We want our own pressure cooker next to our pots and steamers. It's for families who cook beans, stews and stock on the stove most days and want them done much faster. Call it 100,000 a year, selling at about €80, so it has to leave the factory at €24 or less. We're an ordinary cookware maker: pressing, machining, welding, plastics moulding and polishing here or nearby, and suppliers for castings, rubber, wire, clad sheet, forgings, coatings and standard fasteners.

The inside has to be 220 mm across, because our steamer baskets are made for that. Filled two thirds, the most we'd allow, it should hold 4.5 litres. For the cupboard, keep it under 500 mm long and 320 mm high, and under 5 kg empty. It must work on gas, ceramic and induction, up to a 3 kW zone. People wash it by hand and should be able to take out the lid's main seal without tools. Each handle must take a 100 N lift and be fit to hold with a bare hand.

It should cook at 115 °C or hotter. If the normal steam outlet clogs, something else has to open before 150 kPa. Nobody may be able to open it with more than 4 kPa inside, and the cook should see at a glance that there's pressure. If the lid isn't properly shut, no more than 4 kPa may build up. Pot and lid must come through a 200 kPa proof test without bending for good.

**Design reasoning**

**What the steam asks for**

Water boils at 115 °C under about 68 kPa above the air outside. I aim for 80 kPa, which gives 117 °C. On a 220 mm bore that lifts the lid with 0.08 × π/4 × 220² = 3.0 kN, and this force settles most of the layout.

For 4.5 L at two thirds full I need 6.75 L, or 178 mm of depth. The 320 mm height allows more, so I make the pot 198 mm deep inside, which gives 7.5 L to the brim and leaves room for the lid and its valves.

**Holding down 3 kN**

One way is a bar across the lid with a hand screw in the middle. Over a 240 mm span the moment is 3,041 × 240 / 4 = 182 N·m. At 150 MPa that takes a steel bar of about 25 × 17 mm, weighing over 0.8 kg, right where the steam valve wants to sit. It would use up the whole mass allowance.

I choose a bayonet instead: six lugs on the pot's rim and six folded inward from the lid's skirt, closed by a 30° turn. Each pair takes 507 N of it, and up to 600 N in all where the lugs touch, since steam also pushes lid and rim apart out to the seal. Both sets come out of the sheet that is already there, so the €24 buys no separate locking ring. The lugs overlap by 3.8 mm radially, and the ends of the lid's lugs slope by 3 mm to draw the lid down onto its gasket.

The lugs, not the wall, set the thickness of the body, 2 mm. Hoop stress is only 0.08 × 110 / 2 = 4.4 MPa. The rim lug is loaded about 9.6 mm out from the middle of the wall, over a width of 52 mm, so it bends at up to (600 × 9.6 − 93 × 4.4) / (52 × 2² / 6) = about 155 MPa, where the second term is the steam pressing down on the rim. The 200 kPa proof test brings 2.5 times the stress: 155 × 2.5 = about 390 MPa. That is above the yield of annealed 304, so I rely on the hardening of the last draw; quarter-hard 304 yields at 515 MPa. At 1.5 mm the lug would bend at about 280 MPa, and at 700 MPa in the proof test. The thicker body takes 0.7 kg more steel than that, which costs money and nearly uses up the 5 kg.

The body's blank is about 490 mm, 2.2 times the pot's diameter. That is too much for one draw, so it gets two with an anneal between, then a restrike, trimming and piercing.

A flat 1.5 mm lid, freely supported, would reach about 530 MPa at 80 kPa. I draw the lid with a 16 mm step, a 4 mm crown and a raised centre instead.

**Heat from any hob**

Clad sheet for the whole body would spread heat well, but its blank has about five times the area of the base. The cost target decides here: plain 304 for the body, with an aluminium spreader only underneath, 3.5 to 4 mm thick, closed in by a 0.5 mm cap of magnetic 430 for induction. One hot press stroke bonds all three. The base is 0.5 mm hollow in the middle, so that pressure doesn't make it rock.

**Regulating, and what happens if that clogs**

A spring regulator would be compact, but its setting depends on the spring. A loose weight can't drift, and the cook can pull it off and look through the vent. The size of the vent sets the weight: a 5 mm bore would need 160 g, while 3.4 mm needs 73 g, since 0.716 N / 9.08 mm² = 79 kPa. A 60° cone closes the vent, and a wire clip under a bead on the pipe limits the lift to 2 mm. Inside the lid, the vent nut has one inlet in line and six at the side, so a bean can't shut it.

The second valve is independent. A spring of 2.35 N holds a silicone pad on a ridge of 4.8 mm mean diameter, which opens at 130 kPa. Its steam leaves sideways, across the handle. As a last resort the gasket can bulge out through a 16 × 8.4 mm window in the skirt.

**A lid that knows whether it is shut**

I want one part to sense pressure, show it and block the opening. A hollow float in the lid does this. When the lid is shut, steam lifts it 5 mm, its seal closes the hole, and its tip stands 1 mm out of a window in the handle. Its collar then sits in a keyhole in the lock plate, so the thumb slider can't be drawn back.

The same plate carries a 4.5 mm rod that reaches through the skirt, 3.5 mm behind the edge of a pot lug. While the lid is only part-way round, the lug holds the rod out, and the plate's fork stands over the float's collar. The float can't seal, and steam bleeds out through it. A 16° ramp on the lug pushes the rod out in closing, so the cook only turns the lid. The spring gives 2.9 N at rest and 4.9 N at the end of the 5 mm stroke.

**Handles**

Two long handles would make it about 530 mm, over the limit. I use one long handle, split between lid and pot so that its halves line up when shut, and a short helper opposite. The total is 454 mm.

A 100 N lift, 205 mm from the axis, puts about 310 N on each of the long handle's two rivets and bends the bracket's ears to about 125 MPa. The grips are phenolic, which stays stiff when hot, compression moulded with draft and cored out. Threads go into drawn collars in the 304 brackets, which run through progressive dies.

**Small parts**

Slider, knob, knob cap and badge are injection moulded in glass-filled nylon. Pipe, nuts, seats and weight are turned from stainless bar; float, poppet, valve cap and window ring from aluminium, the valve cap anodised red. All three valves share one design of M10 × 1 stub and of seal washer. The gasket is silicone and springs into the skirt by hand. Screws, wave washers, rivets and the knob nut are bought in stainless. I expect the dearest tool to be the lid's cam die, with six slides to fold the lugs and a seventh to lance the stop.

**Order of assembly**

Spreader and cap are bonded to the body, both brackets riveted on, then the lower and helper grips screwed on. The grip mount is welded to the lid before the lid's final polish. Vent pipe and float guide go in. The upper grip, with its lock already inside, slides on with the rod through the skirt. The safety valve, tested on the bench, passes through the grip's nose and locates it, and only then are the grip's screws tightened. Inlay, finger guard, float and gasket follow, and the weight goes on last.

**Check against the brief**

- Bore 220 mm: met.
- 4.5 L at two thirds: met, 5.0 L.
- Under 500 × 320 mm: met, 454 × 282 mm.
- Under 5 kg: about 4.9 kg as drawn (body 2.8, lid 0.8, base 0.6, the rest about 0.7), so to be weighed with the second bleed in place.
- 115 °C: met on paper, 117 °C. A 3 kW zone makes 1.4 g/s of steam, about all the open vent passes, so full power is to be tested.
- Relief before 150 kPa: opens at 130 kPa; its flow is to be tested.
- No opening above 4 kPa: missed on a 3 kW zone. Once the float is up, at an estimated 0.8 kPa, the lid stays latched: the slider still moves 1.0 mm, or 1.4 mm with play, but the rod keeps at least 0.8 mm of the lug. A half-shut lid, or one with the slider held back, isn't latched, and there 3 kW can build more than 4 kPa, as the half-shut case below shows; the cure given there serves here too.
- Pressure visible: the float's tip rises from 4 mm below the window's rim to 1 mm above it; whether that shows at a glance is to be tested.
- Half-shut lid under 4 kPa: missed at full power. I estimate 3.6 kPa at 2 kW but about 8 kPa at 3 kW. Larger ports would cure that, but the float already needs about 1 kW into the pot to seal, which is the limit of a small gas burner. So the lid needs a second bleed, as large as the float's, which the lock plate holds open until the rod is behind its lug: 8 / 2² = 2 kPa at 3 kW, for one more hole and seal in the lid. Where it fits under the plate, and how it seals, has still to be worked out. The model below lacks this bleed and a wider relief window, and mustn't be released without both.
- 200 kPa proof: to be tested, with the relief window backed. By the sum above the rim lugs reach 155 × 2.5 = about 390 MPa, against 515 MPa for quarter-hard 304, and that leaves out the help of the rim between them. They and the lid's shoulder depend on cold-worked metal and are the weakest places. The shoulder's stress has still to be worked out before release.
- 100 N on each handle: the brackets hold, against about 205 MPa for the yield of annealed 304: the long handle's ears reach 125 MPa, and the helper's two legs 100 × 63 / (2 × 20 × 3² / 6) = 105 MPa; the grips and the pot wall round the rivets are to be tested.
- Bare-hand grips: to be tested.
- Gas, ceramic, induction: the magnetic cap lets it heat on all three, but a small gas burner is at the limit for the float, so that burner and full power on a 3 kW zone are both to be tested.
- Hand washing, and the main seal out without tools: met, as the gasket is only sprung in by hand and the weight pulls off.
- €24: not costed; that must be done, at 100,000 a year, before any tool is ordered. The base-only spreader and the lugs made from the sheet itself serve it.

Three more weak spots. The gasket's last-resort release is only estimated, somewhere between 190 and 300 kPa, and needs a water test. Above 200 kPa it could come too late to spare the lugs, so its window must be widened until that test shows release between 150 and 200 kPa. Closing gets stiff if the ramp is quite dry, so the effort is to be measured dry, and the ramp polished if it's too much. And the lid drops on in six positions, of which only one brings the grips together, so after the polish an arrow is laser-marked on its edge, 30° clockwise from its grip as seen from above, to be set over the pot's long handle; the model doesn't show this arrow yet.

design.py (build123d, millimetres) builds the pieces and their assembly, and ends with product, the parts list, where each made piece names the folder of its shop programs. Its other words: bodies: what moves as one, the first standing still; joins: how the copies of a body hold; joints: a tree, each at 0 in the pose drawn; after: joints that move first; holds_by: the pair that keeps a setting, or hand, or load; stops: copies that meet at the end of a range; springs: their two ends; order: each copy with the way it comes from, and how far; show: about six seconds of the product at work; comes_out: pulls right out; carries: the load of its use; yearly: how many are made in a year; spec: the ratings, loads, sizes and flows of such a product; turn: leaves its place by turning; lead: screwed in along its way; aside: pushed off its place meanwhile. Part 1 of 2:

FILE: design.py
"""Stovetop pressure cooker, 22 cm, 80 kPa, with a bayonet lid and a float-locked latch."""
from math import copysign, cos, radians, sin, tan

from build123d import *


# Pot. Pot, lid and handle pieces share one origin: the pot's axis at the hob.
BORE, POT_WALL, WALL, CORNER = 220, 2, 1.5, 16  # thickness of the pot's sheet, then of the lid's
POT_R = BORE / 2 + POT_WALL
CAP_T, CAP_R, CAP_H = 0.5, 106.5, 13.5
SPREADER_T, DISH = 4, 0.5  # the base is hollow by more than the pressure bulges it
FLOOR_Z, RIM_Z = CAP_T + SPREADER_T, 204.5
RIM_R, LUG_R, LUG_ARC, LUG_CHAMFER, RAMP = 118, 122.5, 27, (1.5, 3), (21, 28.5)  # chamfer: depth and degrees; ramp: from and to degrees
LUGS = 6
TURN = 180 / LUGS
RIVET_D, RIVET_HOLE = 4, 4.2

# Lid
LID_R, SKIRT_Z, LEDGE_Z, STEP_R, LID_Z = 125, 197, 215, 112, 231
CROWN, BOSS_R, BOSS_TOP_R, BOSS_Z = 4, 46.5, 39, 243.5
SLOPE = CROWN / (STEP_R - BOSS_R)
FOLD_Z, FOLD_R, FOLD_START, FOLD_ARC = RIM_Z - POT_WALL - WALL - 0.3, 118.7, 3, 20.5  # the fold's inner radius
LEAD_ARC, LEAD_H = 3.5, 3
LIP_SQUEEZE, GASKET_ROOT, GASKET_HEEL, GASKET_OVER = 0.7, 5, (1.1, 8.8), 0.3  # the heel's foot and top above the rim
STOP_ANGLE, STOP_W, STOP_H, STOP_Z, STOP_DEPTH = 210, 6.1, 4.5, 207, 3.2
RELIEF_ANGLE, RELIEF_W, RELIEF_H, RELIEF_Z, RELIEF_ROUND = 105, 16, 8.4, 209.2, 2  # between two lugs, and taller than the gasket's heel
VALVE_X, FLOAT_X = 73.5, 98
VALVE_Z, GUIDE_Z = (LID_Z + SLOPE * (STEP_R - x) for x in (VALVE_X, FLOAT_X))
VALVES, LAND_D = [(0, 0, BOSS_Z), (VALVE_X, 0, VALVE_Z), (FLOAT_X, 0, GUIDE_Z)], 16.5
STUB_D, STUB_L, STUB_HOLE, FINE, UNDERCUT_D, UNDERCUT_W = 10, 9.5, 10.2, 1, 8.6, 1.3  # M10 x 1 on all three valves
WASHER_D, WASHER_BORE, WASHER_T = 12.5, 9.6, 1.6
NUT_AF, NUT_H, RECESS_D, RECESS_H = 16, 7, 14, 1.3  # a nut's rim clamps the lid, and its recess squeezes the washer by 19%
SHANK_L = WALL + RECESS_H - 0.2  # the washer hugs this plain part of the stub
CLEAR_D, THREAD_Z = 10.5, RECESS_H + UNDERCUT_W  # a nut is bored clear over the stub's relief, so its thread can't reach that shank

# Long handle
BRACKET_T, BRACKET_W, BRACKET_Z = 3, 40, 194.5
BRACKET_X, CHEEK_X, CHEEK_Z, SHOULDER_Z = 143, 138, 177, 187.5
EAR_ANGLE, EAR_L, EAR_Z, EAR_RIVET_Z = 15, 8, 169, 178
KEY_X, KEY_Z, KEY_SCREW_X, KEY_SCREW_Z, KEY_COLLAR = 120, 178, 131, 182.5, 2
GRIP_END, GRIP_ROUND, GRIP_GAP, HANG_X, HANG_D = 266.5, 5, 3.2, 247, 11
UPPER_LEAN, LOWER_LEAN = (200, 250, 4.5, 3.5), (211, 173, 4, 4.5)  # from and to height, inset of the sides, rake of the end
UPPER_PLAN = [(54, 0), (54, 25.5, 19), (112, 27.5, 120), (175, 18, 150), (GRIP_END, 18.5, 10), (GRIP_END, 0)]
UPPER_CREST = [(45, 245.5), (80, 245.5), (105, 245.5), (125, 243), (141, 238), (153, 233), (168, 230.5), (190, 231), (217, 232), (243, 231), (257, 232.5), (275, 231)]
LOWER_PLAN = [(128, 0), (128, 25), (178, 18, 120), (GRIP_END, 18.5, 10), (GRIP_END, 0)]
LOWER_BELLY = [(120, 175.5), (140, 176), (150, 177.5), (163, 184), (176, 185.5), (195, 188), (214, 189.5), (234, 188), (255, 184), (275, 182)]
ARCH = [(172, 212, 120), (215, 213.5, 400), (290, 208)]  # where the two grips face each other
UPPER_PARTING = [(BOSS_R, LID_Z + CROWN + 0.6), (110.3, LID_Z + 0.7, 3), (111.4, LEDGE_Z + 0.3, 1.5), (136, LEDGE_Z + 0.3, 7), (141, 203, 1), *ARCH]
LOWER_PARTING = [(90, SHOULDER_Z), (BRACKET_X + 0.3, SHOULDER_Z), (144.5, 200.5, 2), *[(x, z - GRIP_GAP, *r) for x, z, *r in ARCH]]
NOSE_Z, PANEL, PANEL_H = 245.5, [(76, 24.2, 1), (105, 25, 1)], 11
INLAY_X, INLAY_L, INLAY_W, INLAY_Z, INLAY_PROUD, DIMPLES = 194, 67, 15, 229, 0.7, (3.2, 3.8, 18, 3)
LOWER_ROOM, LOWER_FLOOR, RIB_X, DRAIN_X = [(150, 17, 3), (178, 13.5, 100), (235, 14, 3)], 4.5, (178, 206), (155, 183, 229)
GRIP_WALL, ROOF, BOSS_D, HANG_Z, KEEPER_X = 2.8, 4, 14, 214, 124.5
MOUNT_T, MOUNT_W, MOUNT_X, MOUNT_H, MOUNT_SLOT, MOUNT_COLLAR = 2.5, 25, (118, 202), (10, 7.5), (124, 141, 6), 1.5
GUARD_X, GUARD_W, GUARD_T, GUARD_AIR, GUARD_STUDS = (142, 204), 26, 1.2, 1.7, [(149, 0), (183, 0)]
GRIP_SCREWS, GRIP_SCREW_Z, HEAD_ROOM, SHANK_ROOM, WAVE_T = [(172, 0), (194, 0)], 223.5, 9.6, 4.8, 0.5
STUDS, STUD_D, BARB_D, STUD_Z, MOUNT_Z = [(183, 0), (220, 0)], 4, 5.6, INLAY_Z - 3, LEDGE_Z + MOUNT_T
RING_D, RING_BORE, RING_SEAT, RING_L, RING_Z = 16, 12, 14, 3.5, NOSE_Z - 0.5

# Lock
STROKE, SLIDER_X, SLIDER_L, SLIDER_W, SLIDER_Z, SLIDER_H = 5, 130.5, 23, 26, 236.5, 9
POST_D, POST_Y, POST_RIB = 4.4, 6, 1.4
ROD_D, ROD_BEND, ROD_CHAMFER, ROD_TIP, ROD_Z, ROD_HOLE = 4.5, 6.5, 0.3, RIM_R + 1, RIM_Z - 1.4, 5.8
PLATE_T, PLATE_W, PLATE_X, PLATE_Z, TONGUE_W, TONGUE_X = 2, 19.2, (88, 136), (239, 223.5), 4, 158
JOGGLE_X, JOGGLE_ANGLE, ABUTMENT_X = 106.5, 60, 153
LOCK_SPRING = dict(wire=0.5, outer=6, active_coils=8, free_length=24, fitted_length=ABUTMENT_X - PLATE_X[1])
SPRING_Z = PLATE_Z[1] + PLATE_T / 2
CEILING = [(40, NOSE_Z - ROOF), (113.5, NOSE_Z - ROOF, 2), (118.5, SLIDER_Z - ROOF, 2), (143, SLIDER_Z - ROOF, 20), (160, STUD_Z, 20), (280, STUD_Z)]

# Helper handle
ARM_T, ARM_Z, ARM_KNEE_X, ARM_FOOT_Z, ARM_ANGLE, ARM_SLOT = 3, 234, -152, 192, 59, 7
FOOT_ANGLE, FOOT_W, FOOT_ROUND, FOOT_Z, FOOT_RIVET_Z = 12, 20, 6, 175, 182.5
TANG_X, TANG_W, TANG_SCREWS, TANG_SCREW_Z, TANG_COLLAR, HELPER_CORE = -177, 44, [(-169, 12), (-169, -12)], 227, 1, (-168, 26)
HELPER_X, HELPER_W, HELPER_Z, HUMP_X, HUMP_W = (-184.5, -162), 71, (222, 240.5), (-188, -153.5), 32
BADGE_X, BADGE_L, BADGE_W, BADGE_T, BADGE_SINK = -165.5, 21, 26, 3.2, 0.8

# Regulator: 73 g on a seat of 3.4 gives 79 kPa
VENT_D, PIPE_AF, PIPE_HEX, PIPE_H, NECK_D, BEAD_D, LIFT = 3.4, 12, 4, 15.5, 7.2, 9, 2
VENT_NUT_L, VENT_NUT_DEPTH, VENT_NUT_THREAD, INLET_D, INLET_Z, INLETS = 18, 15, 10.8, 2.5, 12.5, range(30, 360, 60)
WEIGHT_Z, WEIGHT_D, BAND_H, SHOULDER_H, KNOB_D = 248.5, 36, 3.5, 7.5, 24.5
CORE_D, CORE_H, WEIGHT_BORE, PIN_HOLE = 18, 20.5, 9.6, 4.2  # the bore runs on the pipe's bead
FLUTES, FLUTE_D, FLUTE_R, FLUTE_H = 6, 4, 6, 11.5  # they let the steam past the bead, with ten times the area of the open vent
MOUTH_D, GROOVE_D, GROOVE_W, GROOVE_Z = 23.5, 25, 0.7, 1.2
CLIP_WIRE, CLIP_CATCH, CLIP_BEND, CLIP_LEG, CLIP_FREE = 0.5, 1, 2.5, 14, 10
CLIP_R = (BEAD_D - CLIP_CATCH + CLIP_WIRE) / 2
PIN_D, PIN_BLANK, PIN_L, PIN_HEAD_D, PIN_HEAD_H, PIN_AF = 4, 3.55, 15, 6.4, 1, 5.5
CONE, PILOT_D, PILOT_L = tan(radians(30)), 1.8, 2.6  # the pilot's tip is still 2 deep in the vent at full lift
PIN_Z = round(BOSS_Z + PIPE_H - WEIGHT_Z + (PIN_HEAD_D - VENT_D) / 2 / CONE + PIN_HEAD_H, 2)
KNOB_TOP_D, KNOB_H, KNOB_FLOOR, KNOB_SEAT, KNOB_CAP_H = 33, 21, 3, 25, 5
KNOB_SOCKET = CORE_H - SHOULDER_H - 0.3

# Safety valve: 2.35 N on a ridge of 4.8 opens at 130 kPa
RED_D, RED_H, OUTLET_D, OUTLET_Z, OUTLETS = 20, 18, 3, 12.3, (90, 270)
SEAT_AF, SEAT_FLANGE, SEAT_H, SEAT_BORE, RIDGE_H, SPIGOT_D = 14, 2.5, 8, 4.5, 1, 12
RUNOUT_D, RUNOUT_W, RED_DEPTH, RED_THREAD = 10.6, 1.6, 14, 7  # M12 x 1
POPPET_D, POPPET_T, STEM_D, POPPET_LIFT = 9.8, 2.3, 6.8, 1.2  # the stem centres the spring
TIP_D, TIP_L, TIP_HOLE = 2.9, 2.9, 3  # the stem's tip runs in the cap's roof and centres the poppet
PAD_D, PAD_T, PAD_RIM_D, PAD_RIM_T, PAD_SINK, PAD_SQUEEZE = 7, 2, 8, 0.9, 1.5, 0.25  # the spring sets how far the ridge sinks in
POPPET_Z = SEAT_H + RIDGE_H - PAD_SQUEEZE + PAD_T - PAD_SINK
VALVE_SPRING = dict(wire=0.5, outer=8, active_coils=3, free_length=10.4, fitted_length=SEAT_FLANGE + RED_DEPTH - POPPET_Z - POPPET_T)

# Float valve: held down, it passes the steam of a 2 kW hob at under 4 kPa
GUIDE_AF, GUIDE_FLANGE, GUIDE_BORE = 14, 2, 7
FLOAT_D, FLOAT_H, FLOAT_HEAD_D, FLOAT_HEAD_H, FLOAT_NECK, FLOAT_LIFT = 6.6, 8, 10, 4.5, 5.4, 5
FLOAT_SEAL_D, FLOAT_SEAL_BORE, SEAL_T = 11, 5, 1.5
FLOAT_STEM = GUIDE_FLANGE + STUB_L + FLOAT_LIFT
BLEED_D, PORT_D, PORT_Z = 5.2, 3.5, FLOAT_LIFT / 2 - FLOAT_STEM
KEYHOLE_D, KEYHOLE_W = FLOAT_HEAD_D + 1.4, FLOAT_D + 1

# Outer faces of the three drawn shells, from the axis outward: (radius, height, corner radius)
SEAM_R = POT_R - CORNER + (CORNER**2 - (FLOOR_Z + CORNER - CAP_H) ** 2) ** 0.5
BODY_LINE = [(0, FLOOR_Z), (POT_R, FLOOR_Z, CORNER), (POT_R, RIM_Z - POT_WALL, 3), (LUG_R, RIM_Z - POT_WALL)]
CAP_LINE = [(0, DISH), (CAP_R, 0, 5), (SEAM_R + CAP_T, CAP_H)]
LID_LINE = [(0, BOSS_Z), (BOSS_TOP_R, BOSS_Z, 5), (BOSS_R, LID_Z + CROWN, 2), (STEP_R, LID_Z, 5.5), (STEP_R, LEDGE_Z, 2), (LID_R, LEDGE_Z, 3)]


class Outline(BaseSketchObject):
    """A face through corners (x, y) or (x, y, radius)."""

    def __init__(self, *corners, mode=Mode.ADD):
        with BuildLine() as line:
            FilletPolyline([c[:2] for c in corners], radius=[sum(c[2:]) for c in corners], close=True)
        super().__init__(Face(line.wire()), mode=mode)


def beside(line, t):
    """The line that runs t to the left of the given one."""
    ways = [(Vector(b[:2]) - Vector(a[:2])).normalized() for a, b in zip(line, line[1:])]
    moved = []
    for corner, a, b in zip(line, ways[:1] + ways, ways + ways[-1:]):
        p = Vector(corner[:2]) + Vector(-a.Y - b.Y, a.X + b.X) * (t / (1 + a.dot(b)))
        moved.append((p.X, p.Y, *(r - t * copysign(1, a.cross(b).Z) for r in corner[2:])))
    return moved


def sheet(line, t):
    """The corners of a sheet's section, t thick to the left of the line."""
    return line + beside(line, t)[::-1]


def both_sides(half):
    """The corners of an outline that is symmetric about x."""
    return [c for c in half if c[1]] + [(x, -y, *r) for x, y, *r in half[::-1] if y]


def polar(r, angle, aside=0):
    a = radians(angle)
    return r * cos(a) - aside * sin(a), r * sin(a) + aside * cos(a)


def on_wall(r, angle, z):
    """The plane that touches radius r at that angle, its z pointing outward."""
    return Plane((*polar(r, angle), z), x_dir=(*polar(0, angle, 1), 0), z_dir=(*polar(1, angle), 0))


def across(corners, width=200):
    """A side view, drawn out evenly to both sides."""
    with BuildPart() as block:
        with BuildSketch(Plane.XZ.offset(-width / 2)):
            Outline(*corners)
        extrude(amount=width)
    return block.part


def up_to(curve, z, rise=0):
    """All that lies between a flowing side line, raised by rise, and the height z."""
    with BuildPart() as block:
        with BuildSketch(Plane.XZ.offset(-50)):
            with BuildLine():
                line = Spline([(x, h + rise) for x, h in curve])
                Polyline(line @ 1, (curve[-1][0], z), (curve[0][0], z), line @ 0)
            make_face()
        extrude(amount=100)
    return block.part


def flowing(builder):
    """The face that follows a flowing side line."""
    return builder.faces().filter_by(GeomType.EXTRUSION)[0]


def below(line):
    return across([*line, (line[-1][0], 140), (line[0][0], 140)])


def level(z):
    return Plane.XY.offset(z)


def taper(height, angle, mode=Mode.ADD):
    """Extrudes the last sketch with draft: a positive angle narrows it as it goes."""
    for solid in extrude(amount=height, mode=Mode.PRIVATE).solids():
        ends = solid.faces().filter_by(Plane.XY).sort_by(Axis.Z, reverse=height < 0)
        add(solid.draft(solid.faces() - ends, Plane(ends[0].center(), z_dir=(0, 0, height)), angle), mode=mode)


def boss(d, z0, z1, angle, places, mode=Mode.ADD):
    """Round bosses or cored holes, d across at z0 and narrowing by the draft angle toward z1."""
    ends = [d / 2, d / 2 - abs(z1 - z0) * tan(radians(angle))]
    with Locations([(x, y, (z0 + z1) / 2) for x, y in places]):
        Cone(*(ends if z1 > z0 else ends[::-1]), abs(z1 - z0), mode=mode)


def leaning(plan, z0, z1, inset, rake):
    """A grip's sides: the plan at z0 is drawn in by inset at z1, and its far end by rake more."""
    narrow = [(x - rake * (x > HANG_X), *rest) for x, *rest in beside(plan, -inset)]
    with BuildPart() as block:
        for z, half in ((z0, plan), (z1, narrow)):
            with BuildSketch(level(z)):
                Outline(*both_sides(half))
        loft(ruled=True)
    return block.part


def flat_round(d, height, bore=0):
    with BuildPart() as piece:
        with BuildSketch():
            Circle(d / 2)
            if bore:
                Circle(bore / 2, mode=Mode.SUBTRACT)
        extrude(amount=height)
    return piece.part


# ---- Pot

RIVETS = [(s * EAR_ANGLE, EAR_RIVET_Z, BRACKET_T) for s in (1, -1)] + [(180 + s * FOOT_ANGLE, FOOT_RIVET_Z, ARM_T) for s in (1, -1)]


def make_body():
    gap, ends = 360 / LUGS - LUG_ARC, [(TURN + LUG_ARC) / 2 + k * 360 / LUGS for k in range(LUGS)]
    with BuildPart() as body:
        with BuildSketch(Plane.XZ):
            Outline(*sheet(BODY_LINE, POT_WALL))
        revolve()
        with BuildSketch(level(RIM_Z)):  # gaps between the lugs
            with PolarLocations(0, LUGS, start_angle=-TURN / 2):
                Polygon((0, 0), polar(2 * LUG_R, -gap / 2), polar(2 * LUG_R, gap / 2))
            Polygon(polar(RIM_R, RAMP[1]), polar(LUG_R, RAMP[0]), polar(LID_R + 5, TURN), polar(RIM_R, TURN))  # the lock rod rides up this ramp as the lid closes
            for end in ends[1:]:
                if abs(end - STOP_ANGLE) > TURN:  # leading corners are chamfered, but for the one that stops the lid
                    Polygon(polar(LUG_R - LUG_CHAMFER[0], end), polar(LUG_R, end - LUG_CHAMFER[1]), polar(LID_R + 5, end + 1))
            Circle(RIM_R, mode=Mode.SUBTRACT)
        extrude(amount=-POT_WALL, mode=Mode.SUBTRACT)
        with Locations([on_wall(POT_R, angle, z) for angle, z, _ in RIVETS]):
            Hole(RIVET_D / 2, 2 * POT_WALL)  # the upset shanks fill these holes
    return body.part


def make_base_cap():
    with BuildPart() as cap:
        with BuildSketch(Plane.XZ):
            Outline(*sheet(CAP_LINE, CAP_T))
        revolve()
        split(bisect_by=level(CAP_H), keep=Keep.BOTTOM)
    return cap.part


def make_heat_spreader():
    """As bonded: one hot press stroke spreads the disc until it fills the room between cap and pot."""
    with BuildPart() as spreader:
        with BuildSketch(Plane.XZ):
            Outline((0, DISH + CAP_T), *beside(CAP_LINE, CAP_T)[1:], (0, CAP_H))
            Outline(*BODY_LINE[:2], (POT_R, RIM_Z), (0, RIM_Z), mode=Mode.SUBTRACT)
        revolve()
    return spreader.part


EAR_X = (POT_R - (BRACKET_W / 2 - BRACKET_T) * sin(radians(EAR_ANGLE))) / cos(radians(EAR_ANGLE))
EAR_ROOT = EAR_X + 2 * BRACKET_T * tan(radians(90 - EAR_ANGLE) / 2)
EAR_TOP, NOTCH_Z, EAR_CHAMFER, HEEL_W = SHOULDER_Z, SHOULDER_Z + 0.4, 4, BRACKET_W - 4 * BRACKET_T


def make_handle_bracket():
    t, y = BRACKET_T, BRACKET_W / 2
    with BuildPart() as bracket:
        with BuildSketch(Plane.YZ.offset(EAR_ROOT)):
            Outline(*sheet([(y, EAR_Z), (y, BRACKET_Z, 2 * t), (-y, BRACKET_Z, 2 * t), (-y, EAR_Z)], t))
        extrude(amount=BRACKET_X - EAR_ROOT)
        add(across([(EAR_ROOT, EAR_Z), (CHEEK_X, CHEEK_Z, 1), (CHEEK_X, NOTCH_Z, 1), (BRACKET_X, NOTCH_Z), (BRACKET_X, EAR_Z)]), mode=Mode.SUBTRACT)
        with BuildSketch(level(BRACKET_Z)):  # the heel is cut to the wall's curve and bears along its whole width
            Outline(*both_sides([(BORE / 2 - 1, HEEL_W / 2), (EAR_ROOT, HEEL_W / 2)]))
            Circle(POT_R, mode=Mode.SUBTRACT)
        extrude(amount=-t)
        with BuildPart() as ear:
            with BuildSketch(level(EAR_Z)):
                Outline(*sheet([polar(POT_R, EAR_ANGLE, EAR_L), (EAR_X, y - t, 2 * t), (EAR_ROOT + 0.5, y - t)], t))
            extrude(amount=EAR_TOP - EAR_Z)
            tip = ear.edges().filter_by(Plane.XY).filter_by(lambda e: e.center().Y > y + EAR_L and abs(e.length - t) < 0.01)
            chamfer(tip, EAR_CHAMFER)
            with Locations(on_wall(POT_R + t, EAR_ANGLE, EAR_RIVET_Z)):
                Hole(RIVET_HOLE / 2, t)
            mirror(about=Plane.XZ)
        with Locations((KEY_SCREW_X, 0, BRACKET_Z - t)):  # drawn collar, M5
            Cylinder((5 + t) / 2, 2 * KEY_COLLAR)
            Hole(5 / 2)
    return bracket.part


def lower_grip_room():
    """Cored out from above, with two cross ribs."""
    top, bottom = LOWER_LEAN[:2]
    with BuildPart() as room:
        with BuildSketch(level(top)):
            Outline(*both_sides(LOWER_ROOM))
        taper(KEY_Z - top, 4.5)
        add(up_to(LOWER_BELLY, top + 1, LOWER_FLOOR), mode=Mode.INTERSECT)
        with BuildSketch(level(bottom)), Locations([(x, 0) for x in RIB_X]):
            Rectangle(4, 50)
        taper(top + 1 - bottom, 1, mode=Mode.SUBTRACT)
    return room.part

def make_lower_grip():
    web_z, key_y, screw = BRACKET_Z - BRACKET_T, BRACKET_W / 2 - BRACKET_T - 0.3, [(KEY_SCREW_X, 0)]
    key = both_sides([(KEY_X, key_y, 4), (BRACKET_X + 5, key_y)])
    top, bottom = LOWER_LEAN[:2]
    with BuildPart() as grip:
        add(leaning(LOWER_PLAN, *LOWER_LEAN))
        add(up_to(LOWER_BELLY, top + 1), mode=Mode.INTERSECT)
        fillet([e for e in flowing(grip).edges() if e.center().X > CHEEK_X], GRIP_ROUND)
        split(bisect_by=Plane((CHEEK_X + 0.4, 0, SHOULDER_Z), z_dir=(1, 0, 0.02)))
        with BuildSketch(level(SHOULDER_Z)):  # keyed in the bracket
            Outline(*key)
        taper(KEY_Z - SHOULDER_Z, 1)
        add(below(LOWER_PARTING), mode=Mode.INTERSECT)
        with BuildSketch(level(SHOULDER_Z)):  # bevelled to clear the bracket's bends
            Outline(*key)
        taper(web_z - SHOULDER_Z, 37)
        add(lower_grip_room(), mode=Mode.SUBTRACT)
        boss(HANG_D + 1, bottom, top, 1, [(HANG_X, 0)], Mode.SUBTRACT)
        boss(4, bottom, BRACKET_Z + 2, 1, [(x, 0) for x in DRAIN_X], Mode.SUBTRACT)  # a drain at the low end of each pocket
        boss(11.2, KEY_Z, KEY_SCREW_Z + WAVE_T, 1, screw, Mode.SUBTRACT)  # M5 head and washer, shank, and the bracket's collar
        boss(5.7, KEY_SCREW_Z, SHOULDER_Z, 1, screw, Mode.SUBTRACT)
        boss(8.8, web_z, SHOULDER_Z, 1, screw, Mode.SUBTRACT)
    return grip.part

ARM_HEEL_X = ARM_KNEE_X + (ARM_Z - ARM_FOOT_Z) / tan(radians(ARM_ANGLE))
FOOT_ROOT = POT_R + 2 * ARM_T
LEG_OUT, LEG_IN = (polar(FOOT_ROOT, 180 - FOOT_ANGLE, s * FOOT_W / 2) for s in (-1, 1))


def make_helper_bracket():
    t = ARM_T
    with BuildPart() as arm:
        add(across(sheet([(TANG_X, ARM_Z), (ARM_KNEE_X, ARM_Z, t), (ARM_HEEL_X, ARM_FOOT_Z, 2 * t), (-BORE / 2, ARM_FOOT_Z)], t)))
        with BuildSketch(level(ARM_FOOT_Z)):
            Outline(*both_sides([(TANG_X, TANG_W / 2, 3), (HELPER_X[1], TANG_W / 2), (HELPER_X[1], LEG_OUT[1], 2), LEG_OUT, LEG_IN]))
        extrude(amount=50, mode=Mode.INTERSECT)
        with BuildSketch(Plane(Pos(ARM_KNEE_X, 0, ARM_Z) * Rot(0, ARM_ANGLE, 0))):
            Outline(*both_sides([(ARM_SLOT, LEG_IN[1], 2), (80, LEG_IN[1])]))  # the slot runs out between the feet
        extrude(amount=20, both=True, mode=Mode.SUBTRACT)
        with BuildPart() as foot:
            with BuildSketch(Plane.XZ.rotated((0, 0, 180 - FOOT_ANGLE))):
                Outline(*sheet([(FOOT_ROOT + 0.01, ARM_FOOT_Z + t), (POT_R, ARM_FOOT_Z + t, 2 * t), (POT_R, FOOT_Z)], t))
            extrude(amount=FOOT_W / 2, both=True)
            fillet(foot.edges().group_by(Axis.Z)[0].sort_by(SortBy.LENGTH)[:2], FOOT_ROUND)
            with Locations(on_wall(POT_R + t, 180 - FOOT_ANGLE, FOOT_RIVET_Z)):
                Hole(RIVET_HOLE / 2, t)
            mirror(about=Plane.XZ)
        with Locations(level(ARM_Z)), Locations(TANG_SCREWS):  # drawn collars, M4
            Cylinder((4 + t) / 2, 2 * TANG_COLLAR)
            Hole(4 / 2)
    return arm.part


def helper_slot():
    """The room for the bracket's tang and its collars, with draft toward its mouth."""
    with BuildPart() as slot:
        with BuildSketch(Plane.YZ.offset(TANG_X - 0.5)):
            with Locations((0, ARM_Z + ARM_T / 2 + 0.2)):
                Rectangle(TANG_W + 0.6, ARM_T + 0.4)
            with Locations([(y, ARM_Z) for _, y in TANG_SCREWS]):
                Rectangle(4 + ARM_T + 0.6, 2 * TANG_COLLAR)
        extrude(amount=55, taper=-0.6)
    return slot.part


def make_helper_grip():
    (back, front), (low, high) = HELPER_X, HELPER_Z
    toe = ARM_KNEE_X - 1 + (ARM_Z - low) / tan(radians(ARM_ANGLE))
    with BuildPart() as grip:
        plan = [(HUMP_X[0], HUMP_W / 2 - 2, 2.5), (back, HUMP_W / 2 + 1, 2), (back, HELPER_W / 2, 5),
                (front + 0.3, HELPER_W / 2, 2.5), (front + 0.3, HUMP_W / 2, 1), (HUMP_X[1], HUMP_W / 2, 2.5)]
        with BuildSketch(level(low)):
            Outline(*both_sides(plan))
        taper(high - low, 1.5)
        fillet(grip.edges().group_by(Axis.Z)[-1], 1.5)
        with BuildPart():  # the jaw lies under the bracket's knee
            with BuildSketch(level(low)):
                Outline(*both_sides([(front - 4, HELPER_W / 2), (toe - 0.5, HELPER_W / 2, 2)]))
            taper(ARM_Z - low, 1.5)
            add(across([(back, low), (toe, low), (ARM_KNEE_X - 1, ARM_Z, 2), (back, ARM_Z)]), mode=Mode.INTERSECT)
        add(helper_slot(), mode=Mode.SUBTRACT)
        with BuildSketch(level(high)), Locations((BADGE_X, 0)):
            RectangleRounded(BADGE_L + 0.4, BADGE_W + 0.4, 2.2)
        extrude(amount=-BADGE_SINK, mode=Mode.SUBTRACT)
        boss(HEAD_ROOM + 0.4, low, TANG_SCREW_Z + WAVE_T, 1, TANG_SCREWS, Mode.SUBTRACT)
        boss(SHANK_ROOM, TANG_SCREW_Z, ARM_Z, 1, TANG_SCREWS, Mode.SUBTRACT)
        with BuildSketch(level(low)), Locations(both_sides([HELPER_CORE])):  # cored out
            RectangleRounded(24, 10, 2)
        taper(8, 2, mode=Mode.SUBTRACT)
    return grip.part


def make_badge():
    with BuildPart() as badge:
        with BuildSketch():
            RectangleRounded(BADGE_L, BADGE_W, 2)
        taper(BADGE_T, 2)
        fillet(badge.edges().group_by(Axis.Z)[-1], 0.7)
        with BuildSketch(level(BADGE_T)):
            RectangleRounded(BADGE_L - 4, BADGE_W - 4, 1.5)
        taper(-0.4, 50, mode=Mode.SUBTRACT)
    return badge.part


# ---- Lid

def lid_form(inset, skirt_z):
    """All that lies under the lid's outer face, or under a face that is inset from it. Two lands are coined flat for the valves."""
    r, blend, lands = LAND_D / 2, 1, [(x, y, z - inset) for x, y, z in VALVES[1:]]
    with BuildPart() as form:
        with BuildSketch(Plane.XZ):
            Outline(*beside([*LID_LINE, (LID_R, skirt_z)], -inset), (0, skirt_z))
        revolve()
        with Locations(lands):
            Cone(r, r + 2 * blend, blend, align=(Align.CENTER, Align.CENTER, Align.MIN), mode=Mode.SUBTRACT)
            Cone(r + 2 * blend, r, blend, align=(Align.CENTER, Align.CENTER, Align.MAX))
    return form.part


def lid_shell():
    """The lid as drawn and pierced, with a straight skirt."""
    with BuildPart() as lid:
        add(lid_form(0, SKIRT_Z))
        add(lid_form(WALL, SKIRT_Z), mode=Mode.SUBTRACT)
        with Locations(VALVES):
            Hole(STUB_HOLE / 2, 2 * WALL)
        with Locations(on_wall(LID_R, 0, ROD_Z)):
            Hole(ROD_HOLE / 2, 2 * WALL)
        with BuildSketch(on_wall(LID_R, RELIEF_ANGLE, RELIEF_Z)):  # from about 200 kPa the gasket bulges out here until its lower lip leaves the rim
            RectangleRounded(RELIEF_W, RELIEF_H, RELIEF_ROUND)
        extrude(amount=-3 * WALL, mode=Mode.SUBTRACT)
    return lid.part


def fold(angle, drop=0):
    """The section of a lid's lug; where it runs out into the skirt, it lies lower and is shorter by as much."""
    with BuildSketch(Plane.XZ.rotated((0, 0, angle))) as section:
        Outline(*sheet([(FOLD_R + drop, FOLD_Z - drop), (LID_R, FOLD_Z - drop, 2 * WALL), (LID_R, RIM_Z)], WALL))
    return section.sketch


def make_lid():
    with BuildPart() as lid:
        add(lid_shell())
        with BuildPart(mode=Mode.PRIVATE) as strip:  # the part of the skirt that becomes a lug
            with BuildSketch(Plane.XZ.rotated((0, 0, -LEAD_ARC))):
                Polygon((FOLD_R, SKIRT_Z), (LID_R + 1, SKIRT_Z), (LID_R + 1, RIM_Z), (FOLD_R, RIM_Z))
            revolve(revolution_arc=FOLD_ARC + 2 * LEAD_ARC)
        with BuildPart(mode=Mode.PRIVATE) as lug:  # its ends slope down, bend and all, and draw the lid onto its gasket
            revolve(fold(0), revolution_arc=FOLD_ARC)
            loft([fold(-LEAD_ARC, LEAD_H), fold(0)], ruled=True)
            loft([fold(FOLD_ARC), fold(FOLD_ARC + LEAD_ARC, LEAD_H)], ruled=True)
        with PolarLocations(0, LUGS, start_angle=FOLD_START + LEAD_ARC):
            add(strip.part, mode=Mode.SUBTRACT)
            add(lug.part)
        with Locations(Rot(0, 0, STOP_ANGLE)):  # a tab lanced inward stops the turn both ways
            low = STOP_Z - STOP_H
            add(across([(LID_R, STOP_Z), (LID_R - STOP_DEPTH, low), (LID_R, low)], STOP_W), mode=Mode.SUBTRACT)
            add(across([(LID_R - 0.5, STOP_Z), (LID_R - WALL, STOP_Z), (LID_R - WALL - STOP_DEPTH, low), (LID_R - STOP_DEPTH, low)], STOP_W))
    return lid.part


def make_gasket():
    """65 Shore A, drawn free: the ring is oversize for the skirt, and closing squeezes its two lips, which open toward the steam.
    The deep heel lands on the pot's lugs when the lid is pressed down."""
    r, h, s, (foot, top) = LID_R - WALL + GASKET_OVER, LEDGE_Z - WALL - RIM_Z, LIP_SQUEEZE, GASKET_HEEL
    with BuildPart() as gasket:
        with BuildSketch(Plane.XZ):
            Outline((122, foot), (r, foot + 2.5), (r, top, 1.6), (117.3, top), (115.5, h + s), (114.2, h + s), (114.2, h + s - 1.5), (120.5, GASKET_ROOT, 0.6),
                    (114.6, 1.5 - s), (114.6, -s), (116.4, -s), (118.4, foot))
        revolve()
    return gasket.part


def make_seal_washer():
    return flat_round(WASHER_D, WASHER_T, WASHER_BORE)


MOUNT_TOE = (STEP_R**2 - (MOUNT_W / 2 - MOUNT_T) ** 2) ** 0.5


def make_grip_mount():
    """A channel, welded by its toes to the lid's step and by its web to the ledge's outer corner; it bridges the gasket's seat."""
    t, y, (x0, x1), (root, tail) = MOUNT_T, MOUNT_W / 2, MOUNT_X, MOUNT_H
    with BuildPart() as mount:
        with BuildSketch(Plane.YZ.offset(MOUNT_TOE)):
            Outline(*sheet([(-y, root), (-y, 0, 2 * t), (y, 0, 2 * t), (y, root)], t))
        extrude(amount=x1 - MOUNT_TOE)
        add(across([(x0, 0), (x0, 2 * t + 1), (MOUNT_TOE, 2 * t + 1), (MOUNT_TOE, root), (ABUTMENT_X, root), (x1, tail), (x1, 0)]), mode=Mode.INTERSECT)
        with BuildSketch(), Locations((sum(MOUNT_SLOT[:2]) / 2, 0)):
            SlotOverall(MOUNT_SLOT[1] - MOUNT_SLOT[0], MOUNT_SLOT[2])
        extrude(amount=t, mode=Mode.SUBTRACT)
        with Locations(GUARD_STUDS):
            Hole(STUD_D / 2)
        with Locations(GRIP_SCREWS):  # drawn collars, M4
            Cylinder((4 + t) / 2, 2 * MOUNT_COLLAR)
            Hole(4 / 2)
    return mount.part


def make_finger_guard():
    """A tray that keeps the fingers off the hot mount, with air between."""
    (x0, x1), flat = GUARD_X, MOUNT_W - 4 * MOUNT_T
    with BuildPart() as guard:
        with BuildSketch(), Locations(((x0 + x1) / 2, 0)):
            RectangleRounded(x1 - x0, GUARD_W, 3)
        taper(-GUARD_AIR - GUARD_T, 5)
        with BuildSketch(), Locations(((x0 + x1) / 2, 0)):
            RectangleRounded(x1 - x0 - 3, GUARD_W - 3, 1.5)
            with GridLocations(0, flat - 2, 1, 2):  # two ribs bear on the mount's web
                Rectangle(x1 - x0, 1.5, mode=Mode.SUBTRACT)
        taper(-GUARD_AIR, 2, mode=Mode.SUBTRACT)
        boss(STUD_D, MOUNT_T, -GUARD_AIR, 0.5, GUARD_STUDS)
        boss(BARB_D, MOUNT_T, MOUNT_T + 2.5, 25, GUARD_STUDS)
    return guard.part


def upper_grip_room():
    """The hollow underside, less its ribs and bosses."""
    guide_z, rib_z, rib_w = PLATE_Z[1] + PLATE_T + 0.2, SPRING_Z - 4, PLATE_W - 2
    with BuildPart() as room:
        add(leaning(beside(UPPER_PLAN, -GRIP_WALL), *UPPER_LEAN))
        add(below(CEILING), mode=Mode.INTERSECT)
        with BuildPart(mode=Mode.SUBTRACT):
            with BuildSketch(level(PLATE_Z[0] - 0.5)), Locations([(FLOAT_X, s * (PLATE_W / 2 + 1.5)) for s in (1, -1)]):  # these guide the lock plate past the float
                Rectangle(RING_D, 2.6)
            taper(4, -1)
            with BuildSketch(level(guide_z)), Locations((KEEPER_X, 0)):  # holds the lock plate down
                Rectangle(3, rib_w)
            taper(10, -1)
            with BuildSketch(level(rib_z)), Locations((ABUTMENT_X + 1.6, 0)):  # the spring bears here, and the tongue runs through
                Rectangle(3, rib_w)
            taper(12, -1)
            with BuildSketch(level(rib_z)), Locations((ABUTMENT_X + 1.6, 0)):
                Rectangle(6, TONGUE_W + 0.6)
            taper(guide_z - rib_z, 1, mode=Mode.SUBTRACT)
            boss(BOSS_D, MOUNT_Z, INLAY_Z, -1, GRIP_SCREWS)
            boss(HANG_D + 6, HANG_Z, INLAY_Z, -1, [(HANG_X, 0)])
    return room.part


def make_upper_grip():
    front, side = SLIDER_X - SLIDER_L / 2 - 0.2, SLIDER_W / 2 + 0.25
    with BuildPart() as grip:
        add(leaning(UPPER_PLAN, *UPPER_LEAN))
        add(up_to(UPPER_CREST, KEY_Z), mode=Mode.INTERSECT)
        fillet(flowing(grip).edges(), GRIP_ROUND)
        with BuildSketch(level(LID_Z)):  # raised side panels on the nose
            Outline(*both_sides(PANEL))
        taper(PANEL_H, 5)
        add(below(UPPER_PARTING), mode=Mode.SUBTRACT)
        add(upper_grip_room(), mode=Mode.SUBTRACT)
        boss(RED_D + 0.3, NOSE_Z - ROOF, NOSE_Z + 1, -1, [(VALVE_X, 0)], Mode.SUBTRACT)  # the safety valve locates the nose
        boss(RING_SEAT, NOSE_Z - ROOF, RING_Z, -0.6, [(FLOAT_X, 0)], Mode.SUBTRACT)
        boss(RING_D + 0.4, RING_Z, NOSE_Z + 1, -1, [(FLOAT_X, 0)], Mode.SUBTRACT)
        with BuildSketch(level(SLIDER_Z)):  # the slider's bed
            Outline(*both_sides([(front, side, 4), (INLAY_X - INLAY_L / 2, side)]))
        taper(SLIDER_H + 1, -1, mode=Mode.SUBTRACT)
        with BuildSketch(level(SLIDER_Z - ROOF)), Locations([(SLIDER_X + STROKE / 2, s * POST_Y) for s in (1, -1)]):  # the ends of these slots stop the slider
            SlotCenterToCenter(STROKE, POST_D + 0.3)
        taper(ROOF, -1, mode=Mode.SUBTRACT)
        with BuildSketch(level(INLAY_Z)), Locations((INLAY_X, 0)):
            SlotOverall(INLAY_L, INLAY_W)
        taper(6, -1, mode=Mode.SUBTRACT)
        boss(HEAD_ROOM, GRIP_SCREW_Z - WAVE_T, INLAY_Z, -0.6, GRIP_SCREWS, Mode.SUBTRACT)  # screws and studs under the inlay
        boss(SHANK_ROOM, MOUNT_Z, GRIP_SCREW_Z, -1, GRIP_SCREWS, Mode.SUBTRACT)
        boss(STUD_D + 0.2, STUD_Z, INLAY_Z, -1, STUDS, Mode.SUBTRACT)
        boss(HANG_D, HANG_Z, NOSE_Z, -1, [(HANG_X, 0)], Mode.SUBTRACT)
        boss(HANG_D, INLAY_Z, INLAY_Z + 6, -30, [(HANG_X, 0)], Mode.SUBTRACT)  # its flared mouth
    return grip.part


def make_inlay():
    with BuildPart() as inlay:
        with BuildSketch(level(INLAY_Z)), Locations((INLAY_X, 0)):
            SlotOverall(INLAY_L, INLAY_W)
        taper(6, 1)
        add(up_to(UPPER_CREST, KEY_Z, INLAY_PROUD), mode=Mode.INTERSECT)
        fillet(flowing(inlay).edges(), 0.6)
        top = flowing(inlay)
        spots = [top.find_intersection_points(Axis(at.position + (INLAY_X, 0), (0, 0, 1)))[0][0] for at in GridLocations(*DIMPLES).local_locations]
        with Locations([spot + (0, 0, 1.8) for spot in spots]):  # rows of grip dimples
            Sphere(2, rotation=(90, 0, 0), mode=Mode.SUBTRACT)
        boss(HEAD_ROOM, INLAY_Z, INLAY_Z - 2, 1, GRIP_SCREWS)  # plugs over the screws, and barbed studs
        boss(STUD_D, INLAY_Z, STUD_Z, 1, STUDS)
        boss(BARB_D, STUD_Z, STUD_Z - 2.5, 25, STUDS)
    return inlay.part


RING_LINE = [(RING_SEAT / 2 - 0.4, -RING_L), (RING_SEAT / 2 - 0.1, -RING_L + 0.8), (RING_SEAT / 2 - 0.1, 0), (RING_D / 2, 0), (RING_D / 2, 0.4), (RING_D / 2 - 0.4, 0.8)]


def make_window_ring():
    with BuildPart() as ring:
        with BuildSketch(Plane.XZ):
            Outline((RING_BORE / 2, RING_LINE[0][1]), *RING_LINE, (RING_BORE / 2, RING_LINE[-1][1]))
        revolve()
    return ring.part


# ---- Lock

def make_slider():
    posts, drop = [(0, s * POST_Y) for s in (1, -1)], SLIDER_Z - PLATE_Z[1] - PLATE_T
    with BuildPart() as slider:
        with BuildSketch():
            RectangleRounded(SLIDER_L, SLIDER_W, 4)
        taper(SLIDER_H, 3)
        fillet(slider.edges().group_by(Axis.Z)[-1], 1)
        with BuildSketch(level(SLIDER_H)):
            RectangleRounded(SLIDER_L - 5, SLIDER_W - 5, 2)
        taper(-0.4, 50, mode=Mode.SUBTRACT)
        with BuildSketch():
            RectangleRounded(SLIDER_L - 4, SLIDER_W - 4, 2)
        taper(SLIDER_H - 2.4, 1, mode=Mode.SUBTRACT)
        fillet(slider.edges(Select.LAST).group_by(Axis.Z)[-1], 0.8)
        with BuildSketch(level(1)), Locations(posts):  # posts for the lock plate, ribbed to the walls
            Rectangle(SLIDER_L - 3, POST_RIB)
        taper(SLIDER_H - 3, -0.5)
        boss(POST_D, -drop, SLIDER_H - 2, -0.5, posts)
        boss(1.8, -drop, -2, 0.5, posts, Mode.SUBTRACT)
    return slider.part


JOGGLE_END = JOGGLE_X + (PLATE_Z[0] - PLATE_Z[1]) / tan(radians(JOGGLE_ANGLE))
PLATE_HOLES = [(FLOAT_X, 0, KEYHOLE_D), (SLIDER_X, 0, ROD_D + 0.1), (SLIDER_X, POST_Y, 2.4), (SLIDER_X, -POST_Y, 2.4)]
PLATE_PLAN = [(FLOAT_X, KEYHOLE_W / 2), (PLATE_X[0], KEYHOLE_W / 2, 1), (PLATE_X[0], PLATE_W / 2, 3), (PLATE_X[1], PLATE_W / 2, 1), (PLATE_X[1], TONGUE_W / 2), (TONGUE_X, TONGUE_W / 2, 1)]


def make_lock_plate():
    """Joggled down over the lid's step. Its keyhole passes the float's collar; drawn back, the fork holds the collar down."""
    t, (high, low) = PLATE_T, PLATE_Z
    with BuildPart() as plate:
        add(across(sheet([(PLATE_X[0], high), (JOGGLE_X, high, t), (JOGGLE_END, low, 2 * t), (TONGUE_X, low)], t)))
        with BuildSketch(level(low)):
            Outline(*both_sides(PLATE_PLAN))
            for x, y, d in PLATE_HOLES:
                with Locations((x, y)):
                    Circle(d / 2, mode=Mode.SUBTRACT)
        extrude(amount=20, mode=Mode.INTERSECT)
    return plate.part


ROD_REACH, ROD_RISE = SLIDER_X - ROD_TIP, PLATE_Z[1] + PLATE_T - ROD_Z


def make_lock_rod():
    """It reaches through the skirt, behind a lug of the pot. Its elbow is a wide wire bend."""
    with BuildPart() as rod:
        with BuildLine(Plane.XZ):
            FilletPolyline((-ROD_REACH, 0), (0, 0), (0, ROD_RISE), radius=ROD_BEND)
        with BuildSketch(Plane.YZ.offset(-ROD_REACH)):
            Circle(ROD_D / 2)
        sweep()
        chamfer(rod.faces().sort_by(Axis.X)[0].edges() + rod.faces().sort_by(Axis.Z)[-1].edges(), ROD_CHAMFER)
    return rod.part


def coil(wire, outer, fitted_length, **_):
    return flat_round(outer, fitted_length, outer - 2 * wire)

def make_lock_spring():
    return coil(**LOCK_SPRING)


def make_valve_spring():
    return coil(**VALVE_SPRING)


# ---- Valves. Each outside line runs upward: (radius, height)

STUB_LINE = [(STUB_D / 2 - 0.6, -STUB_L), (STUB_D / 2, -STUB_L + 0.6), (STUB_D / 2, -SHANK_L - UNDERCUT_W), (UNDERCUT_D / 2, -SHANK_L - UNDERCUT_W),
             (UNDERCUT_D / 2, -SHANK_L), (STUB_D / 2, -SHANK_L), (STUB_D / 2, 0)]


def hex_line(af, z):
    """The top of a hexagon at z, its corners chamfered."""
    return [(af * 0.6, z - af * 0.06), (af / 2, z)]


BEAD_Z = WEIGHT_Z - BOSS_Z + GROOVE_Z + GROOVE_W / 2 + LIFT - 0.65
PIPE_LINE = [*hex_line(PIPE_AF, PIPE_HEX), (NECK_D / 2, PIPE_HEX), (NECK_D / 2, BEAD_Z), (BEAD_D / 2, BEAD_Z + 1.6), (BEAD_D / 2, PIPE_H - 3), (VENT_D / 2 + 0.8, PIPE_H)]
GUIDE_LINE = hex_line(GUIDE_AF, GUIDE_FLANGE)

SEAT_LINE = [*hex_line(SEAT_AF, SEAT_FLANGE), (RUNOUT_D / 2, SEAT_FLANGE), (RUNOUT_D / 2, SEAT_FLANGE + RUNOUT_W), (SPIGOT_D / 2, SEAT_FLANGE + RUNOUT_W),
             (SPIGOT_D / 2, SEAT_H - 0.7), (SPIGOT_D / 2 - 0.7, SEAT_H), (SEAT_BORE / 2 + 1.3, SEAT_H), (SEAT_BORE / 2 + 0.3, SEAT_H + RIDGE_H)]


def fitting(af, top_line, bore):
    """A hexagon on the lid, its M10 x 1 stub through it."""
    with BuildPart() as piece:
        with BuildSketch(Plane.XZ):
            Outline((bore / 2, -STUB_L), *STUB_LINE, (af * 0.6, 0), *top_line, (bore / 2, top_line[-1][1]))
        revolve()
        with BuildSketch():
            RegularPolygon(af / 2, 6, major_radius=False)
        extrude(amount=20, both=True, mode=Mode.INTERSECT)
    return piece.part


def make_vent_pipe():
    return fitting(PIPE_AF, PIPE_LINE, VENT_D)


def make_float_guide():
    return fitting(GUIDE_AF, GUIDE_LINE, GUIDE_BORE)


def make_valve_seat():
    return fitting(SEAT_AF, SEAT_LINE, SEAT_BORE)


def recessed_nut(height, *inside):
    """M10 x 1, with a recess for the seal washer in the face that clamps the lid."""
    r = NUT_AF / 2
    with BuildPart() as nut:
        with BuildSketch(Plane.XZ):
            Outline((STUB_D / 2, THREAD_Z), (CLEAR_D / 2, THREAD_Z), (CLEAR_D / 2, RECESS_H), (RECESS_D / 2, RECESS_H), (RECESS_D / 2, 0),
                    (r, 0), (r * 1.2, r * 0.12), *hex_line(NUT_AF, height), *inside)
        revolve()
        with BuildSketch():
            RegularPolygon(r, 6, major_radius=False)
        extrude(amount=height, mode=Mode.INTERSECT)
    return nut.part


def make_valve_nut():
    return recessed_nut(NUT_H, (STUB_D / 2, NUT_H))


def make_vent_nut():
    """Six side inlets, so that food cannot shut the vent, and one in line, to look and rod through it."""
    r, core = VENT_D / 2, (STUB_D - FINE) / 2
    with BuildPart() as nut:
        add(recessed_nut(VENT_NUT_L, (r, VENT_NUT_L), (r, VENT_NUT_DEPTH + (core - r) * tan(radians(20))), (core, VENT_NUT_DEPTH),
                         (core, VENT_NUT_THREAD), (STUB_D / 2, VENT_NUT_THREAD)))
        with Locations([on_wall(NUT_AF / 2, angle, INLET_Z) for angle in INLETS]):
            Hole(INLET_D / 2, NUT_AF / 2 - 2.5)
    return nut.part


WEIGHT_LINE = [(WEIGHT_D / 2 - 0.5, 0), (WEIGHT_D / 2, 0.5), (WEIGHT_D / 2, BAND_H), (KNOB_D / 2, SHOULDER_H), (CORE_D / 2, SHOULDER_H), (CORE_D / 2, CORE_H - 0.5), (CORE_D / 2 - 0.5, CORE_H)]


def make_weight():
    r, g, roof = WEIGHT_BORE / 2, GROOVE_D / 2, GROOVE_Z + GROOVE_W
    with BuildPart() as weight:
        with BuildSketch(Plane.XZ):
            Outline(*WEIGHT_LINE, (PIN_HOLE / 2, CORE_H), (PIN_HOLE / 2, PIN_Z), (r, PIN_Z), (r, roof), (g, roof), (g, GROOVE_Z), (MOUTH_D / 2, GROOVE_Z), (MOUTH_D / 2, 0))
        revolve()
        with PolarLocations(FLUTE_R, FLUTES):
            Cylinder(FLUTE_D / 2, 2 * FLUTE_H, mode=Mode.SUBTRACT)
            with Locations((0, 0, FLUTE_H)):
                Cone(FLUTE_D / 2, 0, FLUTE_D / 2 * tan(radians(31)), align=(Align.CENTER, Align.CENTER, Align.MIN), mode=Mode.SUBTRACT)
    return weight.part


PILOT_Z = -PIN_HEAD_H - (PIN_HEAD_D - PILOT_D) / 2 / CONE
PIN_HEAD = [(0, PILOT_Z - PILOT_L), (PILOT_D / 2 - 0.3, PILOT_Z - PILOT_L), (PILOT_D / 2, PILOT_Z - PILOT_L + 0.5), (PILOT_D / 2, PILOT_Z), (PIN_HEAD_D / 2, -PIN_HEAD_H), (PIN_HEAD_D / 2, 0)]


def make_sealing_pin():
    """A pilot, a cone of 60 degrees and a hexagon for a socket, on an M4 shank."""
    with BuildPart() as pin:
        with BuildSketch(Plane.XZ):
            Outline(*PIN_HEAD, (PIN_BLANK / 2, 0), (PIN_BLANK / 2, 1), (PIN_D / 2, 1), (PIN_D / 2, PIN_L), (0, PIN_L))
        revolve()
        with BuildSketch():
            RegularPolygon(PIN_AF / 2, 6, major_radius=False)
        extrude(amount=PIN_L, both=True, mode=Mode.INTERSECT)
    return pin.part


CLIP_X = CLIP_R + CLIP_WIRE / 2 - GROOVE_D / 2
CLIP_TOE = ((GROOVE_D / 2) ** 2 - (CLIP_X + CLIP_LEG + CLIP_BEND + CLIP_WIRE / 2) ** 2) ** 0.5


def make_weight_clip():
    """A hairpin: its bow and its two toes are sprung into the weight's groove, and its long legs catch under the pipe's bead."""
    x = CLIP_X + CLIP_LEG + CLIP_BEND
    with BuildPart() as clip:
        with BuildLine():
            FilletPolyline((x, CLIP_TOE), (x, CLIP_R), (CLIP_X, CLIP_R), radius=CLIP_BEND)
            CenterArc((CLIP_X, 0), CLIP_R, 90, 180)
            FilletPolyline((CLIP_X, -CLIP_R), (x, -CLIP_R), (x, -CLIP_TOE), radius=CLIP_BEND)
        with BuildSketch(Plane((x, CLIP_TOE, 0), z_dir=(0, -1, 0))):
            Circle(CLIP_WIRE / 2)
        sweep()
    return clip.part


def make_knob():
    floor, core, seat = KNOB_SOCKET, CORE_D / 2 + 0.2, KNOB_SEAT / 2
    with BuildPart() as knob:
        with BuildSketch(Plane.XZ):
            Outline((core + 0.2, 0), (KNOB_D / 2 - 0.3, 0), (KNOB_D / 2, 6.5, 25), (KNOB_TOP_D / 2, KNOB_H), (seat, KNOB_H), (seat, KNOB_H - 3),
                    (11.9, floor + KNOB_FLOOR, 1), (PIN_HOLE / 2 + 0.1, floor + KNOB_FLOOR), (PIN_HOLE / 2 + 0.1, floor), (core, floor, 0.5))
        revolve()
    return knob.part


def make_knob_cap():
    r, seat = KNOB_TOP_D / 2, KNOB_SEAT / 2
    with BuildPart() as cap:
        with BuildSketch(Plane.XZ):
            Outline((0, KNOB_CAP_H), (7, KNOB_CAP_H, 40), (r - 0.1, 2.8, 2), (r, 0), (seat, 0), (seat, -2.2), (seat - 0.3, -2.8), (seat - 1.3, -2.8),
                    (seat - 1.5, 1.9, 0.8), (6, KNOB_CAP_H - 2.2, 20), (0, KNOB_CAP_H - 2.2))
        revolve()
    return cap.part


RED_LINE = [(RED_D / 2 - 0.3, 0), (RED_D / 2, 0.3), (RED_D / 2, RED_H - 1.5, 1), (5, RED_H, 20), (0, RED_H)]


def make_valve_cap():
    core = (SPIGOT_D - FINE) / 2
    with BuildPart() as cap:
        with BuildSketch(Plane.XZ):
            Outline(*RED_LINE, (0, RED_DEPTH + TIP_HOLE), (TIP_HOLE / 2, RED_DEPTH + TIP_HOLE), (TIP_HOLE / 2, RED_DEPTH), (core, RED_DEPTH),
                    (core, RED_THREAD), (SPIGOT_D / 2, RED_THREAD), (SPIGOT_D / 2, 0))
        revolve()
        with Locations([on_wall(RED_D / 2, angle, OUTLET_Z) for angle in OUTLETS]):
            Hole(OUTLET_D / 2, 5)
    return cap.part


POPPET_H = POPPET_T + VALVE_SPRING["fitted_length"] - POPPET_LIFT
LIP_Z = PAD_SINK - PAD_RIM_T
POPPET_LINE = [(POPPET_D / 2, 0), (POPPET_D / 2, POPPET_T), (STEM_D / 2, POPPET_T), (STEM_D / 2, POPPET_H), (TIP_D / 2, POPPET_H), (TIP_D / 2, POPPET_H + TIP_L)]


def make_poppet():
    with BuildPart() as poppet:
        with BuildSketch(Plane.XZ):
            Outline(*POPPET_LINE, (0, POPPET_H + TIP_L), (0, PAD_SINK), (PAD_RIM_D / 2, PAD_SINK), (PAD_RIM_D / 2, LIP_Z), (PAD_D / 2, LIP_Z), (PAD_D / 2, 0))
        revolve()
    return poppet.part


def make_poppet_seal():
    """Its rim is tucked in behind the poppet's lip."""
    with BuildPart() as pad:
        boss(PAD_RIM_D, 0, -PAD_RIM_T, 1, [(0, 0)])
        boss(PAD_D, -PAD_RIM_T, -PAD_T, 1, [(0, 0)])
    return pad.part


FLOAT_END = -FLOAT_STEM - 2 * SEAL_T
FLOAT_LINE = [(FLOAT_D / 2 - 0.6, FLOAT_END), (FLOAT_D / 2, FLOAT_END + 0.6), (FLOAT_D / 2, -FLOAT_STEM - SEAL_T), (FLOAT_NECK / 2, -FLOAT_STEM - SEAL_T), (FLOAT_NECK / 2, -FLOAT_STEM),
              (FLOAT_D / 2, -FLOAT_STEM), (FLOAT_D / 2, 0), (FLOAT_HEAD_D / 2, 0), (FLOAT_HEAD_D / 2, FLOAT_HEAD_H - 0.3), (FLOAT_HEAD_D / 2 - 0.3, FLOAT_HEAD_H),
              (FLOAT_D / 2, FLOAT_HEAD_H), (FLOAT_D / 2, FLOAT_H)]


def make_float():
    """A cross-drilled tube with a collar: while it is down, steam bleeds through it and out of the window; risen, it stands proud of the window."""
    with BuildPart() as pin:
        with BuildSketch(Plane.XZ):
            Outline((0, FLOAT_END), *FLOAT_LINE, (BLEED_D / 2, FLOAT_H), (BLEED_D / 2, PORT_Z), (0, PORT_Z - BLEED_D / 2 * tan(radians(20))))
        revolve()
        with Locations(on_wall(0, 90, PORT_Z)):
            Hole(PORT_D / 2)
    return pin.part


def make_float_seal():
    return flat_round(FLOAT_SEAL_D, SEAL_T, FLOAT_SEAL_BORE)
